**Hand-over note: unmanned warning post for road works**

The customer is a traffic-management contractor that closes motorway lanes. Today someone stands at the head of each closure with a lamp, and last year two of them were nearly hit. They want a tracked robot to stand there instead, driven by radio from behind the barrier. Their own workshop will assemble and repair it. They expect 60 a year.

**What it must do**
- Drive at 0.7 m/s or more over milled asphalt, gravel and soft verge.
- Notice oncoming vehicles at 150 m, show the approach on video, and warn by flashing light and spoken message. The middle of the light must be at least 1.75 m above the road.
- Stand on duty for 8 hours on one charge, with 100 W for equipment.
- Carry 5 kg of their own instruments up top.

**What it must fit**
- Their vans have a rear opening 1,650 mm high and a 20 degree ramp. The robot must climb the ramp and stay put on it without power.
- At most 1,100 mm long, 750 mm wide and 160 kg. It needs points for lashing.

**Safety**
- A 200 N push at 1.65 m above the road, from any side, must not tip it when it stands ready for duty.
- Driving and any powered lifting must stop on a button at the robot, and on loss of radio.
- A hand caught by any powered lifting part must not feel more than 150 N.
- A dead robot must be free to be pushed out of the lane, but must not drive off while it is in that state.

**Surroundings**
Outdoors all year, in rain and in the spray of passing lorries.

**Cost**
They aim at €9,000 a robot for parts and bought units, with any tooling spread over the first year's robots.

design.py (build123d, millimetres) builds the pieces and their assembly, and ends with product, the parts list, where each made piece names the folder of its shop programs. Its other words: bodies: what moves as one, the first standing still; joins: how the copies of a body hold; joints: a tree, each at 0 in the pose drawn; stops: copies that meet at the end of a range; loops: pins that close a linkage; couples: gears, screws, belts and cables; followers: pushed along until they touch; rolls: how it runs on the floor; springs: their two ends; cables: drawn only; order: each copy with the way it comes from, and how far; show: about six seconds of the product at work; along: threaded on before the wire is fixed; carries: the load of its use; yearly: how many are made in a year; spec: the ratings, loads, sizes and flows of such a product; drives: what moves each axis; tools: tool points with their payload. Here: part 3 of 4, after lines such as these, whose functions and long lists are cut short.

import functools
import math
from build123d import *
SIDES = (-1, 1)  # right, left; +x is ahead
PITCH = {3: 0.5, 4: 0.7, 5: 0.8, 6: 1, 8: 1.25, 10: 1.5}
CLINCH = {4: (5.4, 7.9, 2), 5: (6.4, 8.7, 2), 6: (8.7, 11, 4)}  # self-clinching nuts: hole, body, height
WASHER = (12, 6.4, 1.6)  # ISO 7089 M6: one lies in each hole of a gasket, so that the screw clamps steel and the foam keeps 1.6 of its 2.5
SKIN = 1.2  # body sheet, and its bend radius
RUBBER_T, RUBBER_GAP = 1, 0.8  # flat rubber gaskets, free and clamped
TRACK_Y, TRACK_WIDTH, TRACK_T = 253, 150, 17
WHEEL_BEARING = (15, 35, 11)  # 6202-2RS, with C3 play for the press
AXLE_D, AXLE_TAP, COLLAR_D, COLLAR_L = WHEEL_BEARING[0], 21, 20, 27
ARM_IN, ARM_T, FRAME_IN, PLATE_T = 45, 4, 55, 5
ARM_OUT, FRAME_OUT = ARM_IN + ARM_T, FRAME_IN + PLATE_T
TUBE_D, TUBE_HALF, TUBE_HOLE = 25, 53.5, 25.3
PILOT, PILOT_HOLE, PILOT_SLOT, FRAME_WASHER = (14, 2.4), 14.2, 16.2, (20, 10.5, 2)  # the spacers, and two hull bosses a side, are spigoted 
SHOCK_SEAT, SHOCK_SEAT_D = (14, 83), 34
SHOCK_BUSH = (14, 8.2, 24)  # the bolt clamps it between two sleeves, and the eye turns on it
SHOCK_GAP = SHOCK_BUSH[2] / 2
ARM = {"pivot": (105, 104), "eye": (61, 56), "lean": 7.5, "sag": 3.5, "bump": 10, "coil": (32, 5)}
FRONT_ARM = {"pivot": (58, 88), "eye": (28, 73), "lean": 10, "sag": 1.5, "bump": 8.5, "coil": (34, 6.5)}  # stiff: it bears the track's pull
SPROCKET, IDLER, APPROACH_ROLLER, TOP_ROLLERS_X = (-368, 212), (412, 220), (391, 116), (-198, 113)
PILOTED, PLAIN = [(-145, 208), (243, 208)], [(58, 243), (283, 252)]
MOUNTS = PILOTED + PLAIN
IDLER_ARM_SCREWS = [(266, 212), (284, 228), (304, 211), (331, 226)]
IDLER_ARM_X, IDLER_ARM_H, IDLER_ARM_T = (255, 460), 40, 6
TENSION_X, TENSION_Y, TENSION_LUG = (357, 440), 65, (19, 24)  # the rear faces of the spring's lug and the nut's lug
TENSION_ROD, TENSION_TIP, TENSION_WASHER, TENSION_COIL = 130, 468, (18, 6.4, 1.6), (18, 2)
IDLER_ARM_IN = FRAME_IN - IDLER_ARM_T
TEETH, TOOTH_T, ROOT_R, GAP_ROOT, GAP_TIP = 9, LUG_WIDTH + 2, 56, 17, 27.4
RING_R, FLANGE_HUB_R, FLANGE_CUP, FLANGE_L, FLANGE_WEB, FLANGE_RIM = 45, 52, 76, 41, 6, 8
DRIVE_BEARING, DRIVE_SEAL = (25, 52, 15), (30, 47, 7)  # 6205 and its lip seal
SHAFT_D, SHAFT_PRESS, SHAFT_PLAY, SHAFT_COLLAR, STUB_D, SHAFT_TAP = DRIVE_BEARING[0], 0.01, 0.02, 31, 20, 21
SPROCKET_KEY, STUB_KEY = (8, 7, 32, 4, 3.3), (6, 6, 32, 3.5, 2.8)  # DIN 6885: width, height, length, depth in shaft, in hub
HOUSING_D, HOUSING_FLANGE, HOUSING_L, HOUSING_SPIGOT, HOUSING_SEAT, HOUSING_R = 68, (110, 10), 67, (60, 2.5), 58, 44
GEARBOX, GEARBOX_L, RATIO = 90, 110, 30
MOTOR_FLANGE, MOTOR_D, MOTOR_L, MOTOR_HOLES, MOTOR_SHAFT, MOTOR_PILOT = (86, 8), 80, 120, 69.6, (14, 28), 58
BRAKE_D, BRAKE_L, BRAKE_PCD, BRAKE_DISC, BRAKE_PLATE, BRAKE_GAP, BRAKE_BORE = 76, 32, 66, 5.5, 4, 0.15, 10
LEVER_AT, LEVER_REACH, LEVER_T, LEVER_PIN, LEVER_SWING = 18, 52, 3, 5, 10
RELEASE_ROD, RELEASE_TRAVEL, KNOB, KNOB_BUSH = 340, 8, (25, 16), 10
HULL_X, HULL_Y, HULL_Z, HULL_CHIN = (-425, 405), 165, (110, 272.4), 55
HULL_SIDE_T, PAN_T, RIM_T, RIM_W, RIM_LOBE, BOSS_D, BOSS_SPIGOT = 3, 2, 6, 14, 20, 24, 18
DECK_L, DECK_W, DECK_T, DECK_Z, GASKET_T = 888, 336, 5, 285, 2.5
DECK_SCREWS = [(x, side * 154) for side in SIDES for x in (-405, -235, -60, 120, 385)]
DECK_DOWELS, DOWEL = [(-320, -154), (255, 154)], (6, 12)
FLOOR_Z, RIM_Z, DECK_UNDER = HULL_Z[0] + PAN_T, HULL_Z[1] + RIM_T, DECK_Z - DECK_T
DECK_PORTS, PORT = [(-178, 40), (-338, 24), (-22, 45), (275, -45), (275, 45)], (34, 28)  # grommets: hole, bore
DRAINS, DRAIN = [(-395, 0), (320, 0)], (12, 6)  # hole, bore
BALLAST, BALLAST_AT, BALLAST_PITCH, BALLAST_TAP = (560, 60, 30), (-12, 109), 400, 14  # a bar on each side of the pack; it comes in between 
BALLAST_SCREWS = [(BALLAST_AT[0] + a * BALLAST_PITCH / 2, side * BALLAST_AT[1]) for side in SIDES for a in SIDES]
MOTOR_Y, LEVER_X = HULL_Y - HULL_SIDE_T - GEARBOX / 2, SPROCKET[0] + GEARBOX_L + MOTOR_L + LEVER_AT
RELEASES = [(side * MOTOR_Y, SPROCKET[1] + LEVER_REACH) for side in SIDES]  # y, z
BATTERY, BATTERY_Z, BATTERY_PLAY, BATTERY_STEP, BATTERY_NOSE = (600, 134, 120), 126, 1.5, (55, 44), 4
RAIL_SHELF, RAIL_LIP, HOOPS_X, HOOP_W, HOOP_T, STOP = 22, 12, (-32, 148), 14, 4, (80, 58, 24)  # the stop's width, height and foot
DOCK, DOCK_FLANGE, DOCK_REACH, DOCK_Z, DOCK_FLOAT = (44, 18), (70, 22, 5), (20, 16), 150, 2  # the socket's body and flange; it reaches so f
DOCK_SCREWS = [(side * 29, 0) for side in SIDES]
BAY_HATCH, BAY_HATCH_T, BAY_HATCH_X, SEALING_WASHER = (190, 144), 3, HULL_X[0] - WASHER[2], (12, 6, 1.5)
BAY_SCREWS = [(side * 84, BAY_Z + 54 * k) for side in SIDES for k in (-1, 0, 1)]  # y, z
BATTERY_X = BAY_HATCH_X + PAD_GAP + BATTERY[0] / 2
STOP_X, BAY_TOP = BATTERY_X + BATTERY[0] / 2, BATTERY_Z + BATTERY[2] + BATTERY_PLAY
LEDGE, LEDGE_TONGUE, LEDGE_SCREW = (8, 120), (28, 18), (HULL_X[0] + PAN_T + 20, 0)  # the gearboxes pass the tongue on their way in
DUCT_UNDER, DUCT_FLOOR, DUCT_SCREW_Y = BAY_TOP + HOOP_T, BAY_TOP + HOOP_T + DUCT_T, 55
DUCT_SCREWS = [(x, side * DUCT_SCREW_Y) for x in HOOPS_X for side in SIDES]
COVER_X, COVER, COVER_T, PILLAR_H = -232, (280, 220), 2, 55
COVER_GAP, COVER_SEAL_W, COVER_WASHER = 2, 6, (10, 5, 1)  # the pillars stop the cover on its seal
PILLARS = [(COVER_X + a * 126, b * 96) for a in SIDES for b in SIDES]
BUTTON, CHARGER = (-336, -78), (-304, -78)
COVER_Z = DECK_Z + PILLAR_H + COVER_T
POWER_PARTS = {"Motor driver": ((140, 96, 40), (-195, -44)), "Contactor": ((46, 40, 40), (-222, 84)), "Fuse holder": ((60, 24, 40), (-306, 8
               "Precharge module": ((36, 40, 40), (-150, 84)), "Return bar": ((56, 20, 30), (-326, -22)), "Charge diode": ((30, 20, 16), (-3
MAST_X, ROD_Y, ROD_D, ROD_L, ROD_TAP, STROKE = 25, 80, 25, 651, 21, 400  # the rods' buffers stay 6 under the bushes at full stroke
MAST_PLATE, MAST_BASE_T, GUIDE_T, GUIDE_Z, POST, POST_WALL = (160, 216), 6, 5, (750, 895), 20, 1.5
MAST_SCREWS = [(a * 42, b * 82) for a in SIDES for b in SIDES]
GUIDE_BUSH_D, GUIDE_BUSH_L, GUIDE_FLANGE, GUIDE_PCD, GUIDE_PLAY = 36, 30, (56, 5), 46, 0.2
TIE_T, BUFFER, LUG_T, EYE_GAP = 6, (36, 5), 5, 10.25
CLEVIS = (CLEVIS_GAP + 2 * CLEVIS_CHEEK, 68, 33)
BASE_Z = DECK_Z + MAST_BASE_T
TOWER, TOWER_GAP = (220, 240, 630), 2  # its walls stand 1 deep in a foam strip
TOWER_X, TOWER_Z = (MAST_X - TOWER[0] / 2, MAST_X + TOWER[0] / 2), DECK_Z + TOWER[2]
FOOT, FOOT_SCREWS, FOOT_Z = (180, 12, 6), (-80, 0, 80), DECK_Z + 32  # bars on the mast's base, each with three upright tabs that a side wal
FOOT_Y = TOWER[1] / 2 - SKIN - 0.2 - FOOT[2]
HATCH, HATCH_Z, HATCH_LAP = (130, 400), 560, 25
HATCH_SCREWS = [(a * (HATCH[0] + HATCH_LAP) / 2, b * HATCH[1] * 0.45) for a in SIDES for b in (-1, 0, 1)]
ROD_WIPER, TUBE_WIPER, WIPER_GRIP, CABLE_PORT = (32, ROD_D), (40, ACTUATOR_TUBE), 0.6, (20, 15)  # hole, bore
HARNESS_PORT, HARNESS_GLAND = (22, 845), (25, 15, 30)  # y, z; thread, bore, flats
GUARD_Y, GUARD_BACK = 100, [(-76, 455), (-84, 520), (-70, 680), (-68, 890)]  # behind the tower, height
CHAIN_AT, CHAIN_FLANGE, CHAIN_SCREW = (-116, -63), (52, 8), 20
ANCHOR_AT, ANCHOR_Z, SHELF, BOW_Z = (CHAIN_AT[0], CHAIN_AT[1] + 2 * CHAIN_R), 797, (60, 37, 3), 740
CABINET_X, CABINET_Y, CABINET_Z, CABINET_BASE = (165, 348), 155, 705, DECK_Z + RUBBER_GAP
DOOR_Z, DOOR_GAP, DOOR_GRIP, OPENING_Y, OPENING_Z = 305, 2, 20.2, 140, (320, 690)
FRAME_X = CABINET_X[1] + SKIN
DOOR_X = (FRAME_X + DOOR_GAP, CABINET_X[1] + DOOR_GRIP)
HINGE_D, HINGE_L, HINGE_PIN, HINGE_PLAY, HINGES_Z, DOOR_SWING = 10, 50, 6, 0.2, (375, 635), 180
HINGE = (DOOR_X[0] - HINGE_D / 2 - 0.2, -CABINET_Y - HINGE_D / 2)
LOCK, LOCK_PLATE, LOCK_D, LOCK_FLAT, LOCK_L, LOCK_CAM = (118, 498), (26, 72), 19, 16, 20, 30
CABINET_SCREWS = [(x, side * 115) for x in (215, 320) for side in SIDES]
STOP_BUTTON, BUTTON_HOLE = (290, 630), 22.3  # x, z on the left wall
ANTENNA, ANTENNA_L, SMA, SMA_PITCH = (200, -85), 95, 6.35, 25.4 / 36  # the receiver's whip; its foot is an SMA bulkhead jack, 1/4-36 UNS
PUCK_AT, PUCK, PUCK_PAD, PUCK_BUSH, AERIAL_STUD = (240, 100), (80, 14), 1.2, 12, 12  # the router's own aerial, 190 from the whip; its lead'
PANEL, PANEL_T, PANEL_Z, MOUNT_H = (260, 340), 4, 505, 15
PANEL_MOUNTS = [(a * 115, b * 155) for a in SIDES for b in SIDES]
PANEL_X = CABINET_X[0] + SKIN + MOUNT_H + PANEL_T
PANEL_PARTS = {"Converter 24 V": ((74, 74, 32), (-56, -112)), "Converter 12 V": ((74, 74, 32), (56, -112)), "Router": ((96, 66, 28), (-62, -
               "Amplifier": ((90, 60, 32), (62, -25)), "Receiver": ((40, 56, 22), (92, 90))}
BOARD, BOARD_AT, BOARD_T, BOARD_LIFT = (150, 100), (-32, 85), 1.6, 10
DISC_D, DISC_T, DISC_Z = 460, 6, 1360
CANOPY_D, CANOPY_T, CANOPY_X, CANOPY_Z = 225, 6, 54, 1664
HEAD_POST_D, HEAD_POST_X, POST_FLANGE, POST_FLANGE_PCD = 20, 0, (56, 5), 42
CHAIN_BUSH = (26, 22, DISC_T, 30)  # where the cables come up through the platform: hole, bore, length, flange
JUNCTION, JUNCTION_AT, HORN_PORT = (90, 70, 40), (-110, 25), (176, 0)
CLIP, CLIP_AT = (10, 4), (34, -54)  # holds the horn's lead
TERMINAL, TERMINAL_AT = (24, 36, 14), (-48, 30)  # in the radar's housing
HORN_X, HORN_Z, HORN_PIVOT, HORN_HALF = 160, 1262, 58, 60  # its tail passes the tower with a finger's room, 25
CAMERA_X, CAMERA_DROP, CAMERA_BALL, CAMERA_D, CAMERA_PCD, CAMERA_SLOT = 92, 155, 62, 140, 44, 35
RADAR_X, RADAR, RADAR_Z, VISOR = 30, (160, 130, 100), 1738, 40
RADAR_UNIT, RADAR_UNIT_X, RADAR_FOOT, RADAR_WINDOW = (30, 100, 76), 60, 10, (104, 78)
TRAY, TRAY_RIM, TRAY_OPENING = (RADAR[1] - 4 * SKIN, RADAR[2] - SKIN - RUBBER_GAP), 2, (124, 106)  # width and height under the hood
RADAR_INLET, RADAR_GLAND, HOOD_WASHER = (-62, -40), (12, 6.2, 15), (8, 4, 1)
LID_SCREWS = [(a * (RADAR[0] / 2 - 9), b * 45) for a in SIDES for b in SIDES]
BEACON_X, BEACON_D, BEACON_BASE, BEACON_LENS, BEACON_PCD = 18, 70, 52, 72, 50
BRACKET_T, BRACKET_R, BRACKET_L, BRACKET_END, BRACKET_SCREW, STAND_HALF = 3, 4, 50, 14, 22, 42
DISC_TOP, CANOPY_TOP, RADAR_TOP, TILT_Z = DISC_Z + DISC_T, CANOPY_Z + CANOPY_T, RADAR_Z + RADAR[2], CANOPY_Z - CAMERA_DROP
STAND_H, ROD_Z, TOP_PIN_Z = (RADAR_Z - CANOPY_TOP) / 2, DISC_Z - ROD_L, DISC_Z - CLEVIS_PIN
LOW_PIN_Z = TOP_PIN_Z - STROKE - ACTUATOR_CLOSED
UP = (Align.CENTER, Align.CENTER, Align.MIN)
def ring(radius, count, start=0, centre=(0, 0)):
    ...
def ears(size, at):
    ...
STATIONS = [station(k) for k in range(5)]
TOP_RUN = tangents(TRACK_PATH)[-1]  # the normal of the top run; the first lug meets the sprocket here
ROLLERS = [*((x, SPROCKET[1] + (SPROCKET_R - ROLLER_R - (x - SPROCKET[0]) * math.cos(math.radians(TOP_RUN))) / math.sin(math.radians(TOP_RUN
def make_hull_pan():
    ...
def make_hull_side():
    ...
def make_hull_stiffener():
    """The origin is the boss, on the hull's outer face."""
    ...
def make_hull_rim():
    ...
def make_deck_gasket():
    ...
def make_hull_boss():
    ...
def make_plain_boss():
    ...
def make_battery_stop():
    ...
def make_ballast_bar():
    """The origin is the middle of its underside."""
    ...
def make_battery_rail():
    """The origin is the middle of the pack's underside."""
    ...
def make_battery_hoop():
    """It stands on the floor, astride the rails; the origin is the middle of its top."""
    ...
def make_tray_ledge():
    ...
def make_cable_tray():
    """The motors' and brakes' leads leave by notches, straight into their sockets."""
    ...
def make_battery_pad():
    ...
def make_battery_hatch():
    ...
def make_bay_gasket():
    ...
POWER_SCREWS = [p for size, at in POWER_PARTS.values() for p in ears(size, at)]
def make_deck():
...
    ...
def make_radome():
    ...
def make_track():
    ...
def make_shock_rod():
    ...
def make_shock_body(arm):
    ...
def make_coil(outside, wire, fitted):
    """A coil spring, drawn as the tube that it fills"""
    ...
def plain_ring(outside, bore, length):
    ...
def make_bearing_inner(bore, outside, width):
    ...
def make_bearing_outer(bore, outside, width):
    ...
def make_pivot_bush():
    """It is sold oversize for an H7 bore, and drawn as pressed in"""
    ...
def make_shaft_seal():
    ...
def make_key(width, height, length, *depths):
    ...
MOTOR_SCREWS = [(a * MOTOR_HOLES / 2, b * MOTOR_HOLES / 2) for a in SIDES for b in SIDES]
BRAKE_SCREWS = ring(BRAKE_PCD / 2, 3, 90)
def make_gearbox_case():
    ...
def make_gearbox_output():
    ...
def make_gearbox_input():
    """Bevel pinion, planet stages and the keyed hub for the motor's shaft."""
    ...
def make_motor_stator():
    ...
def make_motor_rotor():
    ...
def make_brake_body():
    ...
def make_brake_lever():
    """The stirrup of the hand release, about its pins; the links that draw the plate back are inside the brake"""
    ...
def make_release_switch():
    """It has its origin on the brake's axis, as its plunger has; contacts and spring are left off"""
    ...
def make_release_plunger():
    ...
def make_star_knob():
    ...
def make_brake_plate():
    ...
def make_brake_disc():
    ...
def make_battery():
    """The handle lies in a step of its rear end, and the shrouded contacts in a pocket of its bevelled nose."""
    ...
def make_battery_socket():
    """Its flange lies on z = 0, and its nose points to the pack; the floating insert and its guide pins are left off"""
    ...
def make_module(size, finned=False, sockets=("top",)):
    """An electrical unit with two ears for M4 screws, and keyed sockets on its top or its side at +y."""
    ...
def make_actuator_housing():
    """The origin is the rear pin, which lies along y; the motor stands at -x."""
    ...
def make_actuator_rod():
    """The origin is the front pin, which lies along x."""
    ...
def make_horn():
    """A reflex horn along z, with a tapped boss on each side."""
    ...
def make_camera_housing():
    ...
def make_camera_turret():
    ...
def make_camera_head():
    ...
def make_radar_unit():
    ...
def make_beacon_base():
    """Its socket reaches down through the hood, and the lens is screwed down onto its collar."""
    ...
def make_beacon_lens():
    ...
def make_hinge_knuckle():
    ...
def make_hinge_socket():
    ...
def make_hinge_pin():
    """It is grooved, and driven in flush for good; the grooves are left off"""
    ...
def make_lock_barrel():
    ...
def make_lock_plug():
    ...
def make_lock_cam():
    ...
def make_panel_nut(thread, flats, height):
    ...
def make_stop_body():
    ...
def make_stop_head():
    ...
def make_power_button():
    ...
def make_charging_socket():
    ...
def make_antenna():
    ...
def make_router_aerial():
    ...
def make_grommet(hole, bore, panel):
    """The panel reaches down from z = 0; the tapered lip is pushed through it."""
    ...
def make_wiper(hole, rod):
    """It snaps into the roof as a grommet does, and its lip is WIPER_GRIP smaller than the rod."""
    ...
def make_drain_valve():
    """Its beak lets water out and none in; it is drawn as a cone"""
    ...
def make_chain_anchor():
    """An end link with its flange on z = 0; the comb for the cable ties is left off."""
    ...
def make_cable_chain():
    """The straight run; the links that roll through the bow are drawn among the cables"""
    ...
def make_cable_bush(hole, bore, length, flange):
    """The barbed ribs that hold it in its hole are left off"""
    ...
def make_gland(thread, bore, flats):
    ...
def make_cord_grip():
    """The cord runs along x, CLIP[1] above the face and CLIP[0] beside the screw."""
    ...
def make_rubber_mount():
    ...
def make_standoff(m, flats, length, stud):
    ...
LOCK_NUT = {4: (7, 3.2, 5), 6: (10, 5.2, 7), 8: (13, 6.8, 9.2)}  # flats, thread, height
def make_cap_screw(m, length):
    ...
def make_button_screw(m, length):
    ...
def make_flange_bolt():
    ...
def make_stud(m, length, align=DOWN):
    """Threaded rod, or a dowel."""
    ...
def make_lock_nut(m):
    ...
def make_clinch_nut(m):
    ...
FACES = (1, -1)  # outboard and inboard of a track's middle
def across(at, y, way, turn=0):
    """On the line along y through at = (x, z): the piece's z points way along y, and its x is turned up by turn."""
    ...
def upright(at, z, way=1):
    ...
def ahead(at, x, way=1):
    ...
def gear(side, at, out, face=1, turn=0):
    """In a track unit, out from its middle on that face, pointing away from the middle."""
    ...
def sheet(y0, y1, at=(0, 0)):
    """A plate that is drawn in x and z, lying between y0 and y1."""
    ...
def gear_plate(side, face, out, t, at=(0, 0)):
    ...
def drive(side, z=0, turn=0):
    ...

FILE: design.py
def motor(side, z=0):
    return ahead((side * (HULL_Y - HULL_SIDE_T - GEARBOX / 2), SPROCKET[1]), SPROCKET[0] + GEARBOX_L + z)


def shock(side, s):
    return Pos(s["eye"][0], side * TRACK_Y, s["eye"][1]) * Rot(0, -s["lean"], 0)


def on_panel(at, lift=0):
    return ahead((at[0], PANEL_Z + at[1]), PANEL_X + lift)


def on_mast(at):
    return MAST_X + at[0], at[1]


def on_radar(at):
    return RADAR_X + at[0], at[1]


def tensioner(side, face, x, way=1):
    return ahead((side * (TRACK_Y + face * TENSION_Y), IDLER[1]), x, way)


def power_part(name, turn=0, **more):
    size, at = POWER_PARTS[name]
    return upright(at, DECK_Z) * Rot(0, 0, turn) * make_module(size, **more)


ARMS = [(side, s) for side in SIDES for s in STATIONS]
ROAD = [(side, s["wheel"]) for side, s in ARMS]
CARRIED = [(side, at) for side in SIDES for at in ROLLERS]
WHEELS = [(side, at, TWIN_WHEELS[kind][3]) for kind, places in (("road_wheel", ROAD), ("roller", CARRIED), ("idler", [(side, IDLER) for side in SIDES])) for side, at in places]
PLATES = [(side, face) for side in SIDES for face in FACES]
SPROCKET_RING = ring(RING_R, TEETH, TOP_RUN + 180 / TEETH, SPROCKET)
SPROCKET_OUT, WEB_OUT = TOOTH_T / 2 + FLANGE_L, TOOTH_T / 2 + FLANGE_WEB
CAMERA = Pos(CAMERA_X, 0, TILT_Z)
SOFT_ARMS, STIFF_ARMS = ([(side, s) for side in SIDES for s in stations] for stations in (STATIONS[1:4], STATIONS[::4]))
TAKE_UP = (TENSION_X[0] + IDLER_ARM_T, IDLER[0] - AXLE_D / 2 - TENSION_WASHER[2])  # the ends of a take-up spring
KNOB_X, BAY_NUT_X, BEACON_Z = HULL_X[0] - RELEASE_TRAVEL, HULL_X[0] + PAN_T, RADAR_TOP + RUBBER_GAP

if __name__ == "__main__":
    hull_side, boss, stiffener, stop, hoop, rail = make_hull_side(), make_hull_boss(), make_hull_stiffener(), make_battery_stop(), make_battery_hoop(), make_battery_rail()
    housing, shaft, seal, seal_sleeve, teeth, flange, inner_flange = make_bearing_housing(), make_drive_shaft(), make_shaft_seal(), make_seal_sleeve(), make_sprocket_plate(), make_sprocket_flange(), make_inner_flange()
    drive_inner, drive_outer, stub_key, sprocket_key, washer = make_bearing_inner(*DRIVE_BEARING), make_bearing_outer(*DRIVE_BEARING), make_key(*STUB_KEY), make_key(*SPROCKET_KEY), plain_ring(30, 10.5, 2.5)
    case, output, pinion, stator, rotor = make_gearbox_case(), make_gearbox_output(), make_gearbox_input(), make_motor_stator(), make_motor_rotor()
    brake_body, brake_plate, brake_disc, lever, knob, track = make_brake_body(), make_brake_plate(), make_brake_disc(), make_brake_lever(), make_star_knob(), make_track()
    switch, plunger, plain_boss, grip, cover_cheek, door_cheek = make_release_switch(), make_release_plunger(), make_plain_boss(), make_cord_grip(), make_cover_cheek(), make_door_cheek()
    side_plate, spacer, arm, front_arm, tube, bush, pivot_sleeve = make_side_plate(), make_frame_spacer(), make_arm_plate(), make_front_arm_plate(), make_arm_tube(), make_pivot_bush(), make_pivot_sleeve()
    shock_rod, shock_body, stiff_shock_body, upper_sleeve, lower_sleeve = make_shock_rod(), make_shock_body(ARM), make_shock_body(FRONT_ARM), make_upper_shock_sleeve(), make_lower_shock_sleeve()
    spring, stiff_spring, take_up = *(make_coil(*kind["coil"], SHOCK_SEAT[1] - SHOCK_SEAT[0]) for kind in (ARM, FRONT_ARM)), make_coil(*TENSION_COIL, TAKE_UP[1] - TAKE_UP[0])
    wheel, roller, idler, wheel_axle, roller_axle, idler_axle = make_road_wheel(), make_roller(), make_idler(), make_wheel_axle(), make_roller_axle(), make_idler_axle()
    wheel_inner, wheel_outer, collar, idler_arm, tension_lug = make_bearing_inner(*WHEEL_BEARING), make_bearing_outer(*WHEEL_BEARING), make_axle_collar(), make_idler_arm(), make_tension_lug()
    post, guide_plate, lug, guide_bush, rod, buffer = make_mast_post(), make_guide_plate(), make_actuator_lug(), make_guide_bush(), make_guide_rod(), make_rod_buffer()
    foot, cheek, knuckle, hinge_pin, hinge_socket, mount, post_flange = make_tower_foot(), make_guard_cheek(), make_hinge_knuckle(), make_hinge_pin(), make_hinge_socket(), make_rubber_mount(), make_post_flange()
    sealing_washer, cover_washer, hood_washer, gasket_washer = (plain_ring(*size) for size in (SEALING_WASHER, COVER_WASHER, HOOD_WASHER, WASHER))
    frame_washer, tension_washer, shock_bush = (plain_ring(*size) for size in (FRAME_WASHER, TENSION_WASHER, SHOCK_BUSH))
    deck_grommet, wiper, drain, radar_cheek, ballast = make_grommet(*PORT, DECK_T), make_wiper(*ROD_WIPER), make_drain_valve(), make_radar_cheek(), make_ballast_bar()
    pillar, board_post, converter = make_standoff(5, 8, PILLAR_H, 8), make_standoff(3, 5.5, BOARD_LIFT, 6), make_module(PANEL_PARTS["Converter 24 V"][0], finned=True)
    cap, button, nut, clinch, flange_bolt = make_cap_screw, make_button_screw, make_lock_nut, make_clinch_nut, make_flange_bolt()
    jam_nut, tension_rod, release_rod, dowel = make_panel_nut(6, *LOCK_NUT[6][:2]), make_stud(6, TENSION_ROD), make_stud(6, RELEASE_ROD), make_stud(*DOWEL, UP)
    assembly = Compound(children=[
        Location() * make_hull_pan(),  # Hull pan-1
        *[sheet(side * HULL_Y, side * (HULL_Y - HULL_SIDE_T)) * hull_side for side in SIDES],  # Hull side
        Pos(0, 0, HULL_Z[1]) * make_hull_rim(),  # Hull rim-1
        *[across(at, side * HULL_Y, side) * boss for side in SIDES for at in PILOTED],  # Hull boss
        *[across(at, side * HULL_Y, side) * plain_boss for side in SIDES for at in PLAIN],  # Plain boss
        *[Pos(x, side * HULL_Y, z) * Rot(0, 0, 90 - 90 * side) * stiffener for side in SIDES for x, z in PILOTED],  # Hull stiffener
        Pos(STOP_X, 0, FLOOR_Z) * stop,  # Battery stop-1
        *[Pos(BATTERY_X, 0, BATTERY_Z) * Rot(0, 0, 90 - 90 * side) * rail for side in SIDES],  # Battery rail
        *[Pos(x, 0, DUCT_UNDER) * hoop for x in HOOPS_X],  # Battery hoop
        Pos(0, 0, BAY_TOP) * make_tray_ledge(),  # Tray ledge-1
        Pos(0, 0, DUCT_UNDER) * make_cable_tray(),  # Cable tray-1
        *[upright(at, DUCT_FLOOR) * Rot(0, 0, 180 * (at[1] > 0)) * grip for at in DUCT_SCREWS],  # Cord grip
        *[upright(at, DUCT_FLOOR + 2) * button(4, 8) for at in DUCT_SCREWS],  # Tray screw
        upright(LEDGE_SCREW, DUCT_FLOOR) * button(4, 6),  # Ledge screw-1
        ahead((0, DOCK_Z), STOP_X, -1) * make_battery_socket(),  # Battery socket-1
        *[ahead((y, DOCK_Z), STOP_X + PAN_T) * button(4, 6) for y, _ in DOCK_SCREWS],  # Socket screw
        *[upright(at, FLOOR_Z) * drain for at in DRAINS],  # Drain valve
        *[upright((BALLAST_AT[0], side * BALLAST_AT[1]), FLOOR_Z) * ballast for side in SIDES],  # Ballast bar
        *[upright(at, HULL_Z[0] - SEALING_WASHER[2], -1) * button(6, 14) for at in BALLAST_SCREWS],  # Ballast screw
        *[ahead(at, BAY_NUT_X) * clinch(6) for at in BAY_SCREWS + RELEASES],  # Wall nut
        Pos(BATTERY_X, 0, BATTERY_Z) * make_battery(),  # Battery-1
        ahead((0, 0), BAY_HATCH_X - BAY_HATCH_T) * make_battery_hatch(),  # Battery hatch-1
        ahead((0, BATTERY_Z + BATTERY_STEP[1] / 2), BAY_HATCH_X) * make_battery_pad(),  # Battery pad-1
        ahead((0, 0), (BAY_HATCH_X + HULL_X[0] - GASKET_T) / 2) * make_bay_gasket(),  # Bay gasket-1
        *[place * gasket_washer for place in (*(upright(at, RIM_Z) for at in DECK_SCREWS), *(ahead(at, BAY_HATCH_X) for at in BAY_SCREWS))],  # Gasket washer
        *[place * sealing_washer for place in (*(ahead(at, BAY_HATCH_X - BAY_HATCH_T, -1) for at in BAY_SCREWS), *(upright(at, HULL_Z[0], -1) for at in BALLAST_SCREWS))],  # Sealing washer
        *[ahead(at, BAY_HATCH_X - BAY_HATCH_T - SEALING_WASHER[2], -1) * button(6, 14) for at in BAY_SCREWS],  # Bay screw

        *[drive(side) * housing for side in SIDES],  # Bearing housing
        *[across(at, side * (HULL_Y + HOUSING_FLANGE[1]), side) * cap(8, 25) for side in SIDES for at in ring(HOUSING_R, 4, 45, SPROCKET)],  # Housing screw
        *[drive(side, z) * drive_inner for side in SIDES for z in (0, HOUSING_SEAT - DRIVE_BEARING[2])],  # Drive bearing inner ring
        *[drive(side, z) * drive_outer for side in SIDES for z in (0, HOUSING_SEAT - DRIVE_BEARING[2])],  # Drive bearing outer ring
        *[across(SPROCKET, side * (HULL_Y + HOUSING_L), -side) * seal for side in SIDES],  # Shaft seal
        *[drive(side, HOUSING_SEAT) * seal_sleeve for side in SIDES],  # Seal sleeve
        *[drive(side, 0, TOP_RUN) * shaft for side in SIDES],  # Drive shaft
        *[drive(side, KEYWAYS[0][2], TOP_RUN) * Pos(STUB_D / 2 - STUB_KEY[3], 0, 0) * Rot(0, 90, 0) * stub_key for side in SIDES],  # Gearbox key
        *[drive(side, KEYWAYS[1][2], TOP_RUN) * Pos(SHAFT_D / 2 - SPROCKET_KEY[3], 0, 0) * Rot(0, 90, 0) * sprocket_key for side in SIDES],  # Sprocket key
        *[gear(side, SPROCKET, 0, 1, TOP_RUN) * teeth for side in SIDES],  # Sprocket plate
        *[gear(side, SPROCKET, TOOTH_T / 2, 1, TOP_RUN) * flange for side in SIDES],  # Sprocket flange

        *[gear(side, SPROCKET, TOOTH_T / 2, -1, TOP_RUN) * inner_flange for side in SIDES],  # Inner flange
        *[gear(side, at, SPROCKET_OUT) * cap(6, 80) for side in SIDES for at in SPROCKET_RING],  # Sprocket bolt
        *[gear(side, SPROCKET, WEB_OUT) * washer for side in SIDES],  # Shaft washer
        *[gear(side, SPROCKET, WEB_OUT + 2.5) * flange_bolt for side in SIDES],  # Shaft bolt
        *[drive(side, -HULL_SIDE_T) * case for side in SIDES],  # Gearbox case
        *[drive(side, -HULL_SIDE_T, TOP_RUN) * output for side in SIDES],  # Gearbox output
        *[motor(side, -GEARBOX_L) * pinion for side in SIDES],  # Gearbox input
        *[motor(side) * stator for side in SIDES],  # Motor stator
        *[motor(side) * rotor for side in SIDES],  # Motor rotor
        *[motor(side, MOTOR_FLANGE[1]) * Pos(*at) * cap(5, 20) for side in SIDES for at in MOTOR_SCREWS],  # Motor screw
        *[motor(side, MOTOR_L) * brake_body for side in SIDES],  # Brake body
        *[motor(side, MOTOR_L) * brake_plate for side in SIDES],  # Brake plate
        *[motor(side, MOTOR_L) * brake_disc for side in SIDES],  # Brake disc
        *[motor(side, MOTOR_L + BRAKE_L) * Pos(*at) * cap(4, 40) for side in SIDES for at in BRAKE_SCREWS],  # Brake screw
        *[motor(side, MOTOR_L + LEVER_AT) * lever for side in SIDES],  # Brake lever
        *[motor(side, MOTOR_L) * switch for side in SIDES],  # Release switch
        *[motor(side, MOTOR_L) * plunger for side in SIDES],  # Release plunger
        *[ahead(at, KNOB_X - KNOB_BUSH, -1) * release_rod for at in RELEASES],  # Release rod
        *[ahead(at, KNOB_X, -1) * knob for at in RELEASES],  # Release knob
        *[ahead(at, x, way) * nut(6) for at in RELEASES for x, way in ((BAY_NUT_X + CLINCH[6][2], 1), (LEVER_X - LEVER_T / 2, -1))],  # Release nut

        *[across((0, 0), side * TRACK_Y, -1) * track for side in SIDES],  # Track
        *[gear_plate(side, face, FRAME_IN, PLATE_T) * side_plate for side, face in PLATES],  # Side plate
        *[gear(side, at, 0) * spacer for side in SIDES for at in MOUNTS],  # Frame spacer
        *[gear(side, at, FRAME_OUT) * frame_washer for side in SIDES for at in MOUNTS],  # Frame washer
        *[gear(side, at, FRAME_OUT + FRAME_WASHER[2]) * cap(10, 140) for side in SIDES for at in MOUNTS],  # Frame bolt
        *[gear_plate(side, face, ARM_IN, ARM_T, s["wheel"]) * arm for side in SIDES for s in STATIONS[:4] for face in FACES],  # Arm plate
        *[gear_plate(side, face, ARM_IN, ARM_T, STATIONS[4]["wheel"]) * front_arm for side, face in PLATES],  # Front arm plate
        *[gear(side, s["pivot"], -TUBE_HALF) * tube for side, s in ARMS],  # Arm tube
        *[gear(side, s["pivot"], TUBE_HALF, face) * bush for side, s in ARMS for face in FACES],  # Pivot bush
        *[gear(side, s["pivot"], -FRAME_IN) * pivot_sleeve for side, s in ARMS],  # Pivot sleeve
        *[gear(side, s[pin], FRAME_OUT) * cap(8, 130) for side, s in ARMS for pin in ("pivot", "top")],  # Plate bolt
        *[gear(side, s[pin], FRAME_OUT, -1) * nut(8) for side, s in ARMS for pin in ("pivot", "top")],  # Plate nut
        *[gear(side, s["eye"], ARM_OUT) * cap(8, 110) for side, s in ARMS],  # Arm bolt
        *[gear(side, s["eye"], ARM_OUT, -1) * nut(8) for side, s in ARMS],  # Arm nut
        *[shock(side, s) * shock_rod for side, s in SOFT_ARMS],  # Shock rod
        *[shock(side, s) * shock_body for side, s in SOFT_ARMS],  # Shock body
        *[shock(side, s) * Pos(0, 0, SHOCK_SEAT[0]) * spring for side, s in SOFT_ARMS],  # Shock spring
        *[shock(side, s) * shock_rod for side, s in STIFF_ARMS],  # Stiff shock rod
        *[shock(side, s) * stiff_shock_body for side, s in STIFF_ARMS],  # Stiff shock body
        *[shock(side, s) * Pos(0, 0, SHOCK_SEAT[0]) * stiff_spring for side, s in STIFF_ARMS],  # Stiff shock spring
        *[gear(side, s[pin], -SHOCK_GAP) * shock_bush for side, s in ARMS for pin in ("eye", "top")],  # Shock bush
        *[gear(side, s["top"], SHOCK_GAP, face) * upper_sleeve for side, s in ARMS for face in FACES],  # Upper shock sleeve
        *[gear(side, s["eye"], SHOCK_GAP, face) * lower_sleeve for side, s in ARMS for face in FACES],  # Lower shock sleeve
        *[gear(side, at, 0) * wheel for side, at in ROAD],  # Road wheel
        *[gear(side, at, 0) * wheel_axle for side, at in ROAD],  # Wheel axle
        *[gear(side, at, 0) * roller for side, at in CARRIED],  # Roller
        *[gear(side, at, 0) * roller_axle for side, at in CARRIED],  # Roller axle
        *[gear(side, IDLER, 0) * idler for side in SIDES],  # Idler
        *[gear(side, IDLER, 0) * idler_axle for side in SIDES],  # Idler axle
        *[gear(side, at, out - WHEEL_BEARING[2], face) * wheel_inner for side, at, out in WHEELS for face in FACES],  # Wheel bearing inner ring
        *[gear(side, at, out - WHEEL_BEARING[2], face) * wheel_outer for side, at, out in WHEELS for face in FACES],  # Wheel bearing outer ring
        *[gear(side, at, out, face) * collar for side, at, out in WHEELS for face in FACES],  # Axle collar
        *[gear(side, at, out, face) * flange_bolt for places, out in ((ROAD, ARM_OUT), (CARRIED, FRAME_OUT)) for side, at in places for face in FACES],  # Axle bolt
        *[gear_plate(side, face, IDLER_ARM_IN, IDLER_ARM_T) * idler_arm for side, face in PLATES],  # Idler arm
        *[gear(side, at, FRAME_OUT, face) * button(6, 12) for side, face in PLATES for at in IDLER_ARM_SCREWS],  # Idler arm screw
        *[tensioner(side, face, x) * Rot(0, 0, 90 - 90 * side * face) * tension_lug for side, face in PLATES for x in TENSION_X],  # Tension lug
        *[tensioner(side, face, TENSION_TIP) * tension_rod for side, face in PLATES],  # Tension screw
        *[tensioner(side, face, TENSION_X[1] + IDLER_ARM_T) * nut(6) for side, face in PLATES],  # Tension nut
        *[tensioner(side, face, IDLER[0] + AXLE_D / 2) * jam_nut for side, face in PLATES],  # Jam nut
        *[tensioner(side, face, TAKE_UP[0]) * take_up for side, face in PLATES],  # Tension spring
        *[tensioner(side, face, TAKE_UP[1]) * tension_washer for side, face in PLATES],  # Tension washer

        Pos(0, 0, (RIM_Z + DECK_UNDER - GASKET_T) / 2) * make_deck_gasket(),  # Deck gasket-1
        Pos(0, 0, DECK_UNDER) * make_deck(),  # Deck-1
        *[upright(at, DECK_Z) * button(6, 14) for at in DECK_SCREWS],  # Deck screw
        *[upright(at, HULL_Z[1]) * dowel for at in DECK_DOWELS],  # Deck dowel
        *[upright(at, DECK_Z) * deck_grommet for at in DECK_PORTS],  # Deck grommet
        power_part("Motor driver", finned=True, sockets=["side"]),  # Motor driver-1
        power_part("Contactor", 180, sockets=["side"]),  # Contactor-1
        power_part("Fuse holder", 180, sockets=["side"]),  # Fuse holder-1
        power_part("Precharge module", 180, sockets=["side"]),  # Precharge module-1
        power_part("Return bar", sockets=["side"]),  # Return bar-1
        power_part("Charge diode"),  # Charge diode-1
        *[upright(at, DECK_Z + 2) * button(4, 6) for at in POWER_SCREWS],  # Power part screw
        *[upright(at, DECK_Z) * pillar for at in PILLARS],  # Cover pillar
        Pos(COVER_X, 0, DECK_Z) * make_cover_seal(),  # Cover seal-1
        Pos(COVER_X, 0, COVER_Z) * make_rear_cover(),  # Rear cover-1
        *[ahead((0, COVER_Z), COVER_X + x) * cover_cheek for x in (-COVER[0] / 2, COVER[0] / 2 - COVER_T)],  # Cover cheek
        *[upright(at, COVER_Z) * cover_washer for at in PILLARS],  # Cover washer
        *[upright(at, COVER_Z + COVER_WASHER[2]) * button(5, 10) for at in PILLARS],  # Cover screw
        upright(BUTTON, COVER_Z) * plain_ring(25, 22, RUBBER_T),  # Power button gasket-1
        upright(BUTTON, COVER_Z + RUBBER_GAP) * make_power_button(),  # Power button-1
        upright(BUTTON, COVER_Z - COVER_T, -1) * make_panel_nut(22, 25, 4),  # Power button nut-1
        upright(CHARGER, COVER_Z) * plain_ring(24, 20, RUBBER_T),  # Charging socket gasket-1
        upright(CHARGER, COVER_Z + RUBBER_GAP) * make_charging_socket(),  # Charging socket-1
        upright(CHARGER, COVER_Z - COVER_T, -1) * make_panel_nut(20, 23, 3),  # Charging socket nut-1

        Pos(MAST_X, 0, DECK_Z) * make_mast_base(),  # Mast base-1
        *[upright(on_mast(at), DECK_UNDER, -1) * cap(6, 12) for at in MAST_SCREWS],  # Mast screw
        *[upright(on_mast(at), BASE_Z) * post for at in POSTS],  # Mast post
        *[Pos(MAST_X, 0, z - GUIDE_T) * guide_plate for z in GUIDE_Z],  # Guide plate
        *[sheet(side * EYE_GAP, side * (EYE_GAP + LUG_T), (MAST_X, LOW_PIN_Z)) * lug for side in SIDES],  # Actuator lug
        *[upright(on_mast(at), z) * guide_bush for z in GUIDE_Z for at in RODS],  # Guide bush
        *[upright(on_mast(at), z + GUIDE_FLANGE[1]) * button(5, 10) for z in GUIDE_Z for at in BUSH_SCREWS],  # Bush screw
        Pos(MAST_X, 0, LOW_PIN_Z) * make_actuator_housing(),  # Actuator housing-1
        Pos(MAST_X, 0, TOP_PIN_Z) * make_actuator_rod(),  # Actuator rod-1
        *[place * cap(8, 45) for place in (across((MAST_X, LOW_PIN_Z), EYE_GAP + LUG_T, 1), ahead((0, TOP_PIN_Z), MAST_X + CLEVIS[0] / 2))],  # Actuator bolt
        *[place * nut(8) for place in (across((MAST_X, LOW_PIN_Z), -EYE_GAP - LUG_T, -1), ahead((0, TOP_PIN_Z), MAST_X - CLEVIS[0] / 2, -1))],  # Actuator nut
        *[upright(on_mast(at), ROD_Z) * rod for at in RODS],  # Guide rod
        *[upright(on_mast(at), ROD_Z) * buffer for at in RODS],  # Rod buffer
        Pos(MAST_X, 0, ROD_Z - TIE_T) * make_tie_plate(),  # Tie plate-1
        *[upright(on_mast(at), z, way) * flange_bolt for z, way in ((ROD_Z - TIE_T, -1), (DISC_TOP, 1)) for at in RODS],  # Rod bolt

        Pos(MAST_X, 0, DECK_Z) * make_tower_shell(),  # Tower shell-1
        Pos(MAST_X, 0, DECK_Z) * make_tower_back(),  # Tower back-1
        Pos(MAST_X, 0, TOWER_Z - SKIN) * make_tower_roof(),  # Tower roof-1
        *[sheet(side * FOOT_Y, side * (FOOT_Y + FOOT[2]), (MAST_X, FOOT_Z)) * foot for side in SIDES],  # Tower foot
        Pos(MAST_X, 0, DECK_Z) * make_tower_seal(),  # Tower seal-1
        *[across((MAST_X + x, FOOT_Z), side * TOWER[1] / 2, side) * button(6, 10) for side in SIDES for x in FOOT_SCREWS],  # Tower screw
        across((MAST_X, HATCH_Z), TOWER[1] / 2, 1) * make_hatch_gasket(),  # Hatch gasket-1
        across((MAST_X, HATCH_Z), TOWER[1] / 2 + RUBBER_GAP, 1) * make_tower_hatch(),  # Tower hatch-1
        *[across((MAST_X + x, HATCH_Z + z), TOWER[1] / 2 - SKIN, -1) * clinch(4) for x, z in HATCH_SCREWS],  # Hatch nut
        *[across((MAST_X + x, HATCH_Z + z), TOWER[1] / 2 + RUBBER_GAP + SKIN, 1) * button(4, 8) for x, z in HATCH_SCREWS],  # Hatch screw
        *[upright(on_mast(at), TOWER_Z) * wiper for at in RODS],  # Rod wiper
        Pos(MAST_X, 0, TOWER_Z) * make_grommet(TUBE_WIPER[0], TUBE_WIPER[1] - WIPER_GRIP, SKIN),  # Actuator grommet-1
        ahead(HARNESS_PORT, TOWER_X[0] + SKIN) * make_gland(*HARNESS_GLAND),  # Harness gland-1
        ahead(HARNESS_PORT, TOWER_X[0], -1) * make_panel_nut(*HARNESS_GLAND[::2], 4),  # Harness gland nut-1
        *[sheet(side * GUARD_Y, side * (GUARD_Y - SKIN), (TOWER_X[0], 0)) * cheek for side in SIDES],  # Guard cheek
        Pos(TOWER_X[0], 0, 0) * make_guard_back(),  # Guard back-1
        upright(ANCHOR_AT, ANCHOR_Z) * make_chain_shelf(),  # Chain shelf-1
        upright(ANCHOR_AT, ANCHOR_Z) * make_chain_anchor(),  # Chain anchor-1
        *[upright(at, ANCHOR_Z + SHELF[2]) * button(4, 10) for at in chain_screws(ANCHOR_AT)],  # Anchor screw

        Pos(0, 0, DECK_Z) * make_cabinet_gasket(),  # Cabinet gasket-1
        Pos(0, 0, CABINET_BASE) * make_cabinet_floor(),  # Cabinet floor-1
        Location() * make_cabinet_shell(),  # Cabinet shell-1
        Pos(0, 0, CABINET_Z - SKIN) * make_cabinet_roof(),  # Cabinet roof-1
        ahead((0, 0), CABINET_X[1]) * make_cabinet_frame(),  # Cabinet frame-1
        ahead((0, 0), FRAME_X) * make_door_seal(),  # Door seal-1
        ahead((0, (DOOR_Z + CABINET_Z) / 2), DOOR_X[1]) * make_cabinet_door(),  # Cabinet door-1
        *[Pos(DOOR_X[1], 0, z) * Rot(0, 0, -90) * door_cheek for z in (DOOR_Z, CABINET_Z - SKIN)],  # Door cheek
        ahead((0, 0), DOOR_X[0]) * make_door_lip(),  # Door lip-1
        *[upright(HINGE, z) * hinge_pin for z in HINGES_Z],  # Hinge pin
        *[upright(HINGE, z + end * 3 * HINGE_L / 8) * knuckle for z in HINGES_Z for end in SIDES],  # Hinge knuckle
        *[upright(HINGE, z) * hinge_socket for z in HINGES_Z],  # Hinge socket
        ahead(LOCK, DOOR_X[1]) * make_lock_barrel(),  # Lock barrel-1
        ahead(LOCK, DOOR_X[1]) * make_lock_plug(),  # Lock plug-1
        ahead(LOCK, DOOR_X[1]) * make_lock_cam(),  # Lock cam-1
        ahead(LOCK, DOOR_X[1] - SKIN, -1) * make_panel_nut(LOCK_D, 22, 3),  # Lock nut-1
        *[upright(at, CABINET_BASE + SKIN) * button(6, 16) for at in CABINET_SCREWS],  # Cabinet screw
        *[upright(at, DECK_UNDER, -1) * nut(6) for at in CABINET_SCREWS],  # Cabinet nut
        across(STOP_BUTTON, CABINET_Y, 1) * make_stop_body(),  # Stop button body-1
        across(STOP_BUTTON, CABINET_Y, 1) * make_stop_head(),  # Stop button head-1
        across(STOP_BUTTON, CABINET_Y - SKIN, -1) * make_panel_nut(22, 26, 6),  # Stop button nut-1
        upright(ANTENNA, CABINET_Z) * plain_ring(12, SMA, RUBBER_T),  # Antenna gasket-1
        upright(ANTENNA, CABINET_Z + RUBBER_GAP) * make_antenna(),  # Antenna-1
        upright(ANTENNA, CABINET_Z - SKIN, -1) * make_panel_nut(SMA, 9, 2),  # Antenna nut-1
        upright(PUCK_AT, CABINET_Z) * plain_ring(PUCK[0], PUCK_BUSH, PUCK_PAD),  # Router aerial gasket-1
        upright(PUCK_AT, CABINET_Z + RUBBER_GAP) * make_router_aerial(),  # Router aerial-1
        upright(PUCK_AT, CABINET_Z - SKIN, -1) * make_panel_nut(PUCK_BUSH, 17, 4),  # Router aerial nut-1
        *[on_panel(at, -PANEL_T - MOUNT_H) * mount for at in PANEL_MOUNTS],  # Rubber mount
        *[ahead((y, PANEL_Z + z), CABINET_X[0], -1) * nut(4) for y, z in PANEL_MOUNTS],  # Mount nut
        *[on_panel(at) * button(4, 8) for at in PANEL_MOUNTS],  # Mount screw
        on_panel((0, 0), -PANEL_T) * make_electronics_plate(),  # Electronics plate-1
        on_panel(PANEL_PARTS["Converter 24 V"][1]) * converter,  # Converter 24 V-1
        on_panel(PANEL_PARTS["Converter 12 V"][1]) * converter,  # Converter 12 V-1
        on_panel(PANEL_PARTS["Router"][1]) * make_module(PANEL_PARTS["Router"][0]),  # Router-1
        on_panel(PANEL_PARTS["Amplifier"][1]) * make_module(PANEL_PARTS["Amplifier"][0], finned=True),  # Amplifier-1
        on_panel(PANEL_PARTS["Receiver"][1]) * make_module(PANEL_PARTS["Receiver"][0]),  # Receiver-1
        *[on_panel(at, 2) * button(4, 6) for at in PANEL_SCREWS],  # Module screw
        *[on_panel(at) * board_post for at in BOARD_POSTS],  # Board standoff
        on_panel(BOARD_AT, BOARD_LIFT) * make_control_board(),  # Control board-1
        *[on_panel(at, BOARD_LIFT + BOARD_T) * cap(3, 6) for at in BOARD_POSTS],  # Board screw

        Pos(0, 0, DISC_Z) * make_platform(),  # Platform-1
        upright((MAST_X, 0), DISC_Z, -1) * make_rod_clevis(),  # Rod clevis-1
        *[upright(at, DISC_TOP) * cap(6, 16) for at in CLEVIS_SCREWS],  # Clevis screw
        upright(CHAIN_AT, DISC_Z) * make_cable_chain(),  # Cable chain-1
        *[upright(at, DISC_TOP) * button(4, 12) for at in chain_screws(CHAIN_AT)],  # Chain screw
        upright(CHAIN_AT, DISC_TOP) * make_cable_bush(*CHAIN_BUSH),  # Chain bush-1
        *[upright((HEAD_POST_X, 0), z, way) * post_flange for z, way in ((DISC_TOP, 1), (CANOPY_Z, -1))],  # Post flange
        Pos(HEAD_POST_X, 0, DISC_TOP) * make_head_post(),  # Head post-1
        *[upright(at, z + way * POST_FLANGE[1], way) * cap(5, 10) for z, way in ((DISC_TOP, 1), (CANOPY_Z, -1)) for at in flange_screws((HEAD_POST_X, 0))],  # Flange screw
        upright(JUNCTION_AT, DISC_TOP) * Rot(0, 0, 180) * make_module(JUNCTION, sockets=["top", "side"]),  # Junction box-1
        upright(CLIP_AT, DISC_TOP) * grip,  # Cord grip-5
        *[upright(at, DISC_TOP + 2) * button(4, 6) for at in (*ears(JUNCTION, JUNCTION_AT), CLIP_AT)],  # Junction screw
        upright(HORN_PORT, DISC_TOP) * make_grommet(*CABLE_PORT, DISC_T),  # Platform grommet-1
        upright((HORN_X + HORN_PIVOT, 0), DISC_Z, -1) * make_horn_bracket(),  # Horn bracket-1
        ahead((0, HORN_Z), HORN_X) * make_horn(),  # Horn-1
        *[across((HORN_X + HORN_PIVOT, HORN_Z), side * (HORN_HALF + BRACKET_T), side) * button(6, 12) for side in SIDES],  # Horn screw
        Pos(0, 0, CANOPY_Z) * make_canopy(),  # Canopy-1
        CAMERA * make_camera_housing(),  # Camera housing-1
        CAMERA * make_camera_turret(),  # Camera turret-1
        CAMERA * make_camera_head(),  # Camera head-1
        *[upright(at, CANOPY_TOP) * button(4, 12) for at in CAMERA_SCREWS],  # Camera screw
        Pos(RADAR_X, 0, CANOPY_TOP) * make_radar_stand(),  # Radar stand-1
        upright((RADAR_X, 0), RADAR_Z, -1) * make_radar_yoke(),  # Radar yoke-1
        *[upright(at, z + way * BRACKET_T, way) * button(5, 8) for places, z, way in ((HORN_SCREWS, DISC_Z, -1), (STAND_SCREWS, CANOPY_TOP, 1), (STAND_SCREWS, RADAR_Z, -1)) for at in places],  # Bracket screw
        *[across((RADAR_X, CANOPY_TOP + STAND_H), side * (STAND_HALF + BRACKET_T), side) * cap(6, 16) for side in SIDES],  # Stand bolt
        *[across((RADAR_X, CANOPY_TOP + STAND_H), side * (STAND_HALF - BRACKET_T), -side) * nut(6) for side in SIDES],  # Stand nut
        Pos(RADAR_X, 0, RADAR_Z) * make_radar_tray(),  # Radar tray-1
        *[sheet(side * TRAY[0] / 2, side * (TRAY[0] / 2 - SKIN), (RADAR_X, RADAR_Z)) * radar_cheek for side in SIDES],  # Radar cheek
        Pos(RADAR_X, 0, RADAR_Z + TRAY_WALL) * make_radar_rim(),  # Radar rim-1
        Pos(RADAR_X, 0, RADAR_Z + TRAY[1]) * make_hood_gasket(),  # Hood gasket-1
        *[upright(at, RADAR_Z + SKIN) * clinch(5) for at in STAND_SCREWS],  # Tray nut
        *[upright(on_radar(at), RADAR_Z + TRAY_WALL, -1) * clinch(4) for at in LID_SCREWS],  # Hood nut
        upright(on_radar(RADAR_INLET), RADAR_Z, -1) * make_gland(*RADAR_GLAND),  # Radar gland-1
        upright(on_radar(RADAR_INLET), RADAR_Z + SKIN) * make_panel_nut(*RADAR_GLAND[::2], 4),  # Radar gland nut-1
        ahead((0, RADAR_Z + WINDOW_Z), RADAR_X + RADAR[0] / 2) * make_radome(),  # Radome-1
        Pos(RADAR_X + RADAR_UNIT_X, 0, RADAR_Z + SKIN) * make_radar_unit(),  # Radar-1
        *[upright(on_radar(at), RADAR_Z, -1) * button(4, 10) for at in RADAR_SCREWS],  # Radar screw
        upright(on_radar(TERMINAL_AT), RADAR_Z + SKIN) * make_module(TERMINAL),  # Terminal block-1
        *[upright(on_radar(at), RADAR_Z, -1) * button(4, 10) for at in ears(TERMINAL, TERMINAL_AT)],  # Terminal screw
        *[upright(on_radar(at), RADAR_Z + SKIN + 2) * nut(4) for at in ears(TERMINAL, TERMINAL_AT)],  # Terminal nut
        Pos(RADAR_X, 0, RADAR_Z) * make_radar_hood(),  # Radar hood-1
        *[upright(on_radar(at), RADAR_TOP) * hood_washer for at in LID_SCREWS],  # Hood washer
        *[upright(on_radar(at), RADAR_TOP + HOOD_WASHER[2]) * button(4, 8) for at in LID_SCREWS],  # Hood screw
        Pos(BEACON_X, 0, RADAR_TOP) * make_beacon_gasket(),  # Beacon gasket-1
        Pos(BEACON_X, 0, BEACON_Z) * make_beacon_base(),  # Beacon base-1
        Pos(BEACON_X, 0, BEACON_Z + BEACON_BASE) * make_beacon_lens(),  # Beacon lens-1
        *[upright(at, RADAR_TOP - SKIN, -1) * button(4, 10) for at in ring(BEACON_PCD / 2, 3, 0, (BEACON_X, 0))],  # Beacon screw
    ])


# The product

def copies(name, count, block=0):
    """The block-th run of count copies of a piece."""
    return [f"{name}-{block * count + k + 1}" for k in range(count)]


def one(name, index=0):
    return f"{name}-{index + 1}"


def each(index, *names):
    return [one(name, index) for name in names]


def made(name, material, finish, folder=None):
    return {name: {"folder": folder or name.lower().replace(" ", "_"), "material": material, "finish": finish}}


def unit(bought, parts):
    """parts: name: (material, finish, grams, threads ...)"""
    return {name: {"bought": bought, "material": material, "finish": finish, "grams": grams, **({"threads": list(threads)} if threads else {})} for name, (material, finish, grams, *threads) in parts.items()}


def thread(d, start, end, male=False, pitch=None):
    return {"male": male, "d": d, "pitch": pitch or PITCH[d], "from": list(start), "to": list(end)}


def tapped(d, places, z0, z1):
    return [thread(d, (*at, z0), (*at, z1)) for at in places]


def panel_thread(d, pitch, length, male=True):
    return thread(d, (0, 0, 0), (0, 0, -length if male else length), male, pitch)


STEEL, SHEET, ALLOY, ALLOY_SHEET, STAINLESS = "mild steel S235", "steel DC01", "aluminium 6061-T6", "aluminium 5052-H32", "stainless steel 303"
BLACK, YELLOW, GREY, ZINC = "black paint", "#f9a602 paint", "#c3ccd6 paint", "zinc steel"
MADE = {
    (STEEL, BLACK): ["Hull pan", "Hull side", "Hull rim", "Hull boss", "Plain boss", "Hull stiffener", "Battery stop", "Battery rail", "Battery hoop", "Tray ledge", "Side plate", "Arm plate", "Front arm plate", "Arm tube", "Idler arm", "Tension lug",
                     "Mast base", "Mast post", "Guide plate", "Actuator lug", "Tower foot", "Ballast bar"],
    (STEEL, ZINC): ["Tie plate"],
    (STEEL, GREY): ["Post flange"],
    ("structural steel S355", GREY): ["Head post"],
    (STEEL, YELLOW): ["Chain shelf"],
    (SHEET, YELLOW): ["Tower shell", "Tower back", "Tower roof", "Tower hatch", "Guard cheek", "Guard back", "Cabinet shell", "Cabinet floor", "Cabinet roof", "Cabinet frame", "Cabinet door", "Door cheek", "Door lip"],
    (STAINLESS, "stainless steel"): ["Pivot sleeve", "Seal sleeve", "Wheel axle", "Roller axle", "Idler axle"],
    ("steel C45", "blackened steel"): ["Drive shaft"],
    (ALLOY, "black anodised"): ["Road wheel", "Roller", "Idler", "Sprocket flange", "Inner flange", "Bearing housing", "Axle collar", "Frame spacer", "Upper shock sleeve", "Lower shock sleeve", "Rod clevis"],
    (ALLOY, "aluminium"): ["Guide rod"],
    (ALLOY, YELLOW): ["Deck", "Platform", "Canopy"],
    (ALLOY_SHEET, YELLOW): ["Rear cover", "Cover cheek"],
    (ALLOY_SHEET, GREY): ["Radar tray", "Radar cheek", "Radar rim", "Radar hood", "Horn bracket"],
    (ALLOY_SHEET, BLACK): ["Battery hatch", "Radar stand", "Radar yoke"],
    (ALLOY_SHEET, "aluminium"): ["Electronics plate"],
    ("PA6", "black plastic"): ["Sprocket plate"],
    ("ABS V0", "dark grey plastic"): ["Cable tray"],
    ("acetal (POM)", "white plastic"): ["Guide bush"],
    ("acrylic", "white plastic"): ["Radome"],
    ("foam", "black foam"): ["Deck gasket", "Bay gasket", "Door seal", "Cover seal", "Tower seal", "Battery pad"],
    ("rubber EPDM", "black rubber"): ["Rod buffer", "Hatch gasket", "Cabinet gasket", "Hood gasket", "Beacon gasket"],
    ("FR4", "green"): ["Control board"]}

STANDARD = {  # every screw without a lock nut or a locking patch is set with medium thread locker, which also seals its thread
    "ISO4762 M3x6": ["Board screw"], "ISO4762 M4x40": ["Brake screw"], "ISO4762 M5x10": ["Flange screw"], "ISO4762 M5x20": ["Motor screw"], "ISO4762 M6x16": ["Clevis screw", "Stand bolt"],
    f"ROD M6x{TENSION_ROD}": ["Tension screw"], f"ROD M6x{RELEASE_ROD}": ["Release rod"], "ISO4762 M6x80": ["Sprocket bolt"], "ISO4762 M6x12": ["Mast screw"], "ISO4762 M8x25": ["Housing screw"], "ISO4762 M8x45": ["Actuator bolt"],
    "ISO4762 M8x110": ["Arm bolt"], "ISO4762 M8x130": ["Plate bolt"], "ISO4762 M10x140": ["Frame bolt"], "ISO7089 M10": ["Frame washer"], "ISO2338 6x12": ["Deck dowel"],
    "ISO7380 M4x6": ["Power part screw", "Module screw", "Junction screw", "Ledge screw", "Socket screw"], "ISO7380 M4x8": ["Hatch screw", "Mount screw", "Hood screw", "Tray screw"], "ISO7380 M4x10": ["Terminal screw", "Radar screw", "Beacon screw", "Anchor screw"],
    "ISO7380 M4x12": ["Camera screw", "Chain screw"], "ISO7380 M6x10": ["Tower screw"],
    "ISO7380 M5x8": ["Bracket screw"], "ISO7380 M5x10": ["Cover screw", "Bush screw"], "ISO7380 M6x12": ["Horn screw", "Idler arm screw"], "ISO7380 M6x14": ["Bay screw", "Deck screw", "Ballast screw"], "ISO7380 M6x16": ["Cabinet screw"],
    "ISO7089 M6": ["Gasket washer"], "ISO4032 M6": ["Jam nut"], "ISO10511 M4": ["Mount nut", "Terminal nut"], "ISO7040 M6": ["Release nut", "Tension nut", "Cabinet nut", "Stand nut"],
    "ISO7040 M8": ["Plate nut", "Arm nut", "Actuator nut"], "CLINCH M4": ["Hatch nut", "Hood nut"], "CLINCH M5": ["Tray nut"], "CLINCH M6": ["Wall nut"],
    "BEARING 6202-2RS": ["Wheel bearing inner ring", "Wheel bearing outer ring"], "BEARING 6205": ["Drive bearing inner ring", "Drive bearing outer ring"]}
FLANGE_BOLT = ("steel, class 8.8", ZINC, 27.6, thread(10, (0, 0, -3), (0, 0, -20), male=True))
GROMMET = ("rubber", "black rubber")

PIECES = {
    **{key: entry for (material, finish), names in MADE.items() for name in names for key, entry in made(name, material, finish).items()},
    **{name: {"bought": size, **({"finish": ZINC} if size.startswith(("ISO", "ROD")) else {})} for size, names in STANDARD.items() for name in names},
    **{key: entry for name in ("Shaft bolt", "Axle bolt", "Rod bolt") for key, entry in unit("hex flange bolt M10 x 20, class 8.8, zinc plated, with locking patch, DIN 6921", {name: FLANGE_BOLT}).items()},
    **unit("large or penny washer ISO7093 M10, 30 x 2.5, zinc steel", {"Shaft washer": (STEEL, ZINC, 12)}),
    **unit("parallel key DIN6885 A 6 x 6 x 32, steel C45", {"Gearbox key": ("steel C45", "bright steel", 8.7)}),
    **unit("parallel key DIN6885 A 8 x 7 x 32, steel C45", {"Sprocket key": ("steel C45", "bright steel", 13.3)}),
    **unit("large or penny washer ISO7093 M6, 18 x 1.6, zinc steel", {"Tension washer": (STEEL, ZINC, 2.8)}),
    **unit("compression spring 2 x 18 x 60, 4.9 N/mm, ends ground, painted", {"Tension spring": ("spring steel", BLACK, 12)}),
    **unit("star knob 25, M6 threaded bush", {"Release knob": ("pa6", "red plastic", 8, *tapped(6, [(0, 0)], 0, KNOB_BUSH + 1))}),
    **unit("rubber duckbill drain valve for a 12 mm hole, 2 mm panel", {"Drain valve": (*GROMMET, 1.2)}),
    **unit("rotary shaft seal 30 x 47 x 7, type AS, nbr", {"Shaft seal": ("rubber", "black rubber", 15.8)}),
    **unit("flanged plain bush 16 x 18 x 12, flange 24, plastic", {"Pivot bush": ("filled pa6 with solid lubricant", "dark grey plastic", 1.2)}),
    **unit("rubber track belt 150 x 54 x 40, corded, with inner drive lugs", {"Track": ("rubber", "black rubber", 5600)}),
    **unit("coil-over shock absorber, 103.5 between eyes, stroke 13.5, 60 N/mm, preload 75 N", {
        "Shock rod": ("steel", "blackened steel", 65), "Shock body": ("aluminium", BLACK, 65), "Shock spring": ("spring steel", BLACK, 94)}),
    **unit("coil-over shock absorber, 101.5 between eyes, stroke 10, 260 N/mm, preload 30 N", {
        "Stiff shock rod": ("steel", "blackened steel", 65), "Stiff shock body": ("aluminium", BLACK, 65), "Stiff shock spring": ("spring steel", BLACK, 119)}),
    **unit("shock absorber mounting bush 14 x 8.2 x 24, hard anodised", {"Shock bush": ("aluminium", "dark grey anodised", 6.5)}),
    **unit("right-angle planetary gearbox, 90 frame, 30:1, 60 N m, 120 N m peak, hollow output 20", {
        "Gearbox case": ("aluminium", "aluminium", 1600, *tapped(8, ring(HOUSING_R, 4, 45), 0, -16), *(thread(5, (GEARBOX_L, y, z - GEARBOX / 2), (GEARBOX_L - 14, y, z - GEARBOX / 2)) for y, z in MOTOR_SCREWS)),
        "Gearbox output": ("steel", "bright steel", 680), "Gearbox input": ("steel", "bright steel", 720)}),
    **unit("brushless DC motor 48 V 500 W, 3000 rpm, 1.6 N m, 4 N m peak, 86 frame, Hall sensors, rear shaft", {
        "Motor stator": ("steel and copper", BLACK, 2200, *tapped(4, BRAKE_SCREWS, MOTOR_L, MOTOR_L - 11)), "Motor rotor": ("steel", "bright steel", 900)}),
    **unit("spring-applied brake 2 N m, 24 V, bore 10, 76 x 32, with hand release and its sealed microswitch, 5 A", {
        "Brake body": (STEEL, ZINC, 471), "Brake plate": (STEEL, "nitrided grey steel", 126), "Brake disc": ("steel hub, aluminium disc with linings", "black linings", 53), "Brake lever": (STEEL, ZINC, 38),
        "Release switch": ("PBT-GF30", "black plastic", 2), "Release plunger": ("acetal (POM)", "red plastic", 0.03)}),
    **unit("lithium iron phosphate battery pack 48 V 30 Ah, IP55, with handle, blind-mate contacts, 80 A terminal fuse, protection board (BMS), thermistors and wake-up input", {"Battery": ("cells in an aluminium case", "#20458c paint", 14000)}),
    **unit("blind-mate battery socket 60 V 80 A, 2 power and 2 signal contacts, keyed, floats 2 mm", {"Battery socket": ("PBT-GF30", "black plastic", 55, *tapped(4, DOCK_SCREWS, 0, DOCK_FLANGE[2]))}),
    **unit("two-channel brushless motor driver 48 V, 2 x 15 A, 2 x 35 A peak, serial input", {"Motor driver": ("aluminium", "aluminium", 600)}),
    **unit("DC contactor 48 V 80 A, coil 24 V 6 W, with auxiliary contact", {"Contactor": ("pa6", "black plastic", 170)}),
    **unit("precharge module 48 V: relay with 24 V coil, 47 ohm 25 W resistor, and 40 A regeneration diode", {"Precharge module": ("aluminium", BLACK, 70)}),
    **unit("covered negative bus bar 100 A, five studs", {"Return bar": ("tinned copper on pa6", "black plastic", 60)}),
    **unit("ideal-diode module 60 V 15 A, potted, with keyed plugs", {"Charge diode": ("aluminium", BLACK, 20)}),
    **unit("fuse holder with 40 A 58 V MIDI fuse, a 10 A branch fuse and a 10 A charging fuse", {"Fuse holder": ("pa6", "black plastic", 60)}),
    **unit("DC converter 48 V to 24 V, 240 W, potted", {"Converter 24 V": ("aluminium", "aluminium", 290)}),
    **unit("DC converter 48 V to 12 V, 120 W, potted", {"Converter 12 V": ("aluminium", "aluminium", 290)}),
    **unit("4G router 12 V 5 W, two Ethernet ports, serial port", {"Router": ("steel", "dark grey paint", 220)}),
    **unit("audio amplifier with voice store, 12 V, 30 W into 8 ohm", {"Amplifier": ("aluminium", BLACK, 180)}),
    **unit("radio control receiver 2.4 GHz, 5 V 0.5 W, serial output with fail-safe", {"Receiver": ("ABS", "black plastic", 40)}),
    **unit("whip antenna 2.4 GHz, 50 ohm, on an SMA bulkhead jack, IP67", {
        "Antenna": ("ABS", "black plastic", 15, panel_thread(SMA, SMA_PITCH, AERIAL_STUD)), "Antenna nut": ("brass", "nickel", 0.7, panel_thread(SMA, SMA_PITCH, 2, False))}),
    **unit("puck antenna 4G, 80 x 14, 50 ohm, on an M12 x 1 bush, IP67, with lead and SMA plug", {
        "Router aerial": ("ABS", "black plastic", 60, panel_thread(PUCK_BUSH, 1, AERIAL_STUD)), "Router aerial nut": ("brass", "nickel", 4, panel_thread(PUCK_BUSH, 1, 4, False))}),
    **unit("flat rubber sealing washer 12 x 6.35 x 1, EPDM", {"Antenna gasket": (*GROMMET, 0.1)}),
    **unit("foam sealing washer 80 x 12 x 1.2, closed-cell EPDM", {"Router aerial gasket": ("foam", "black foam", 0.8)}),
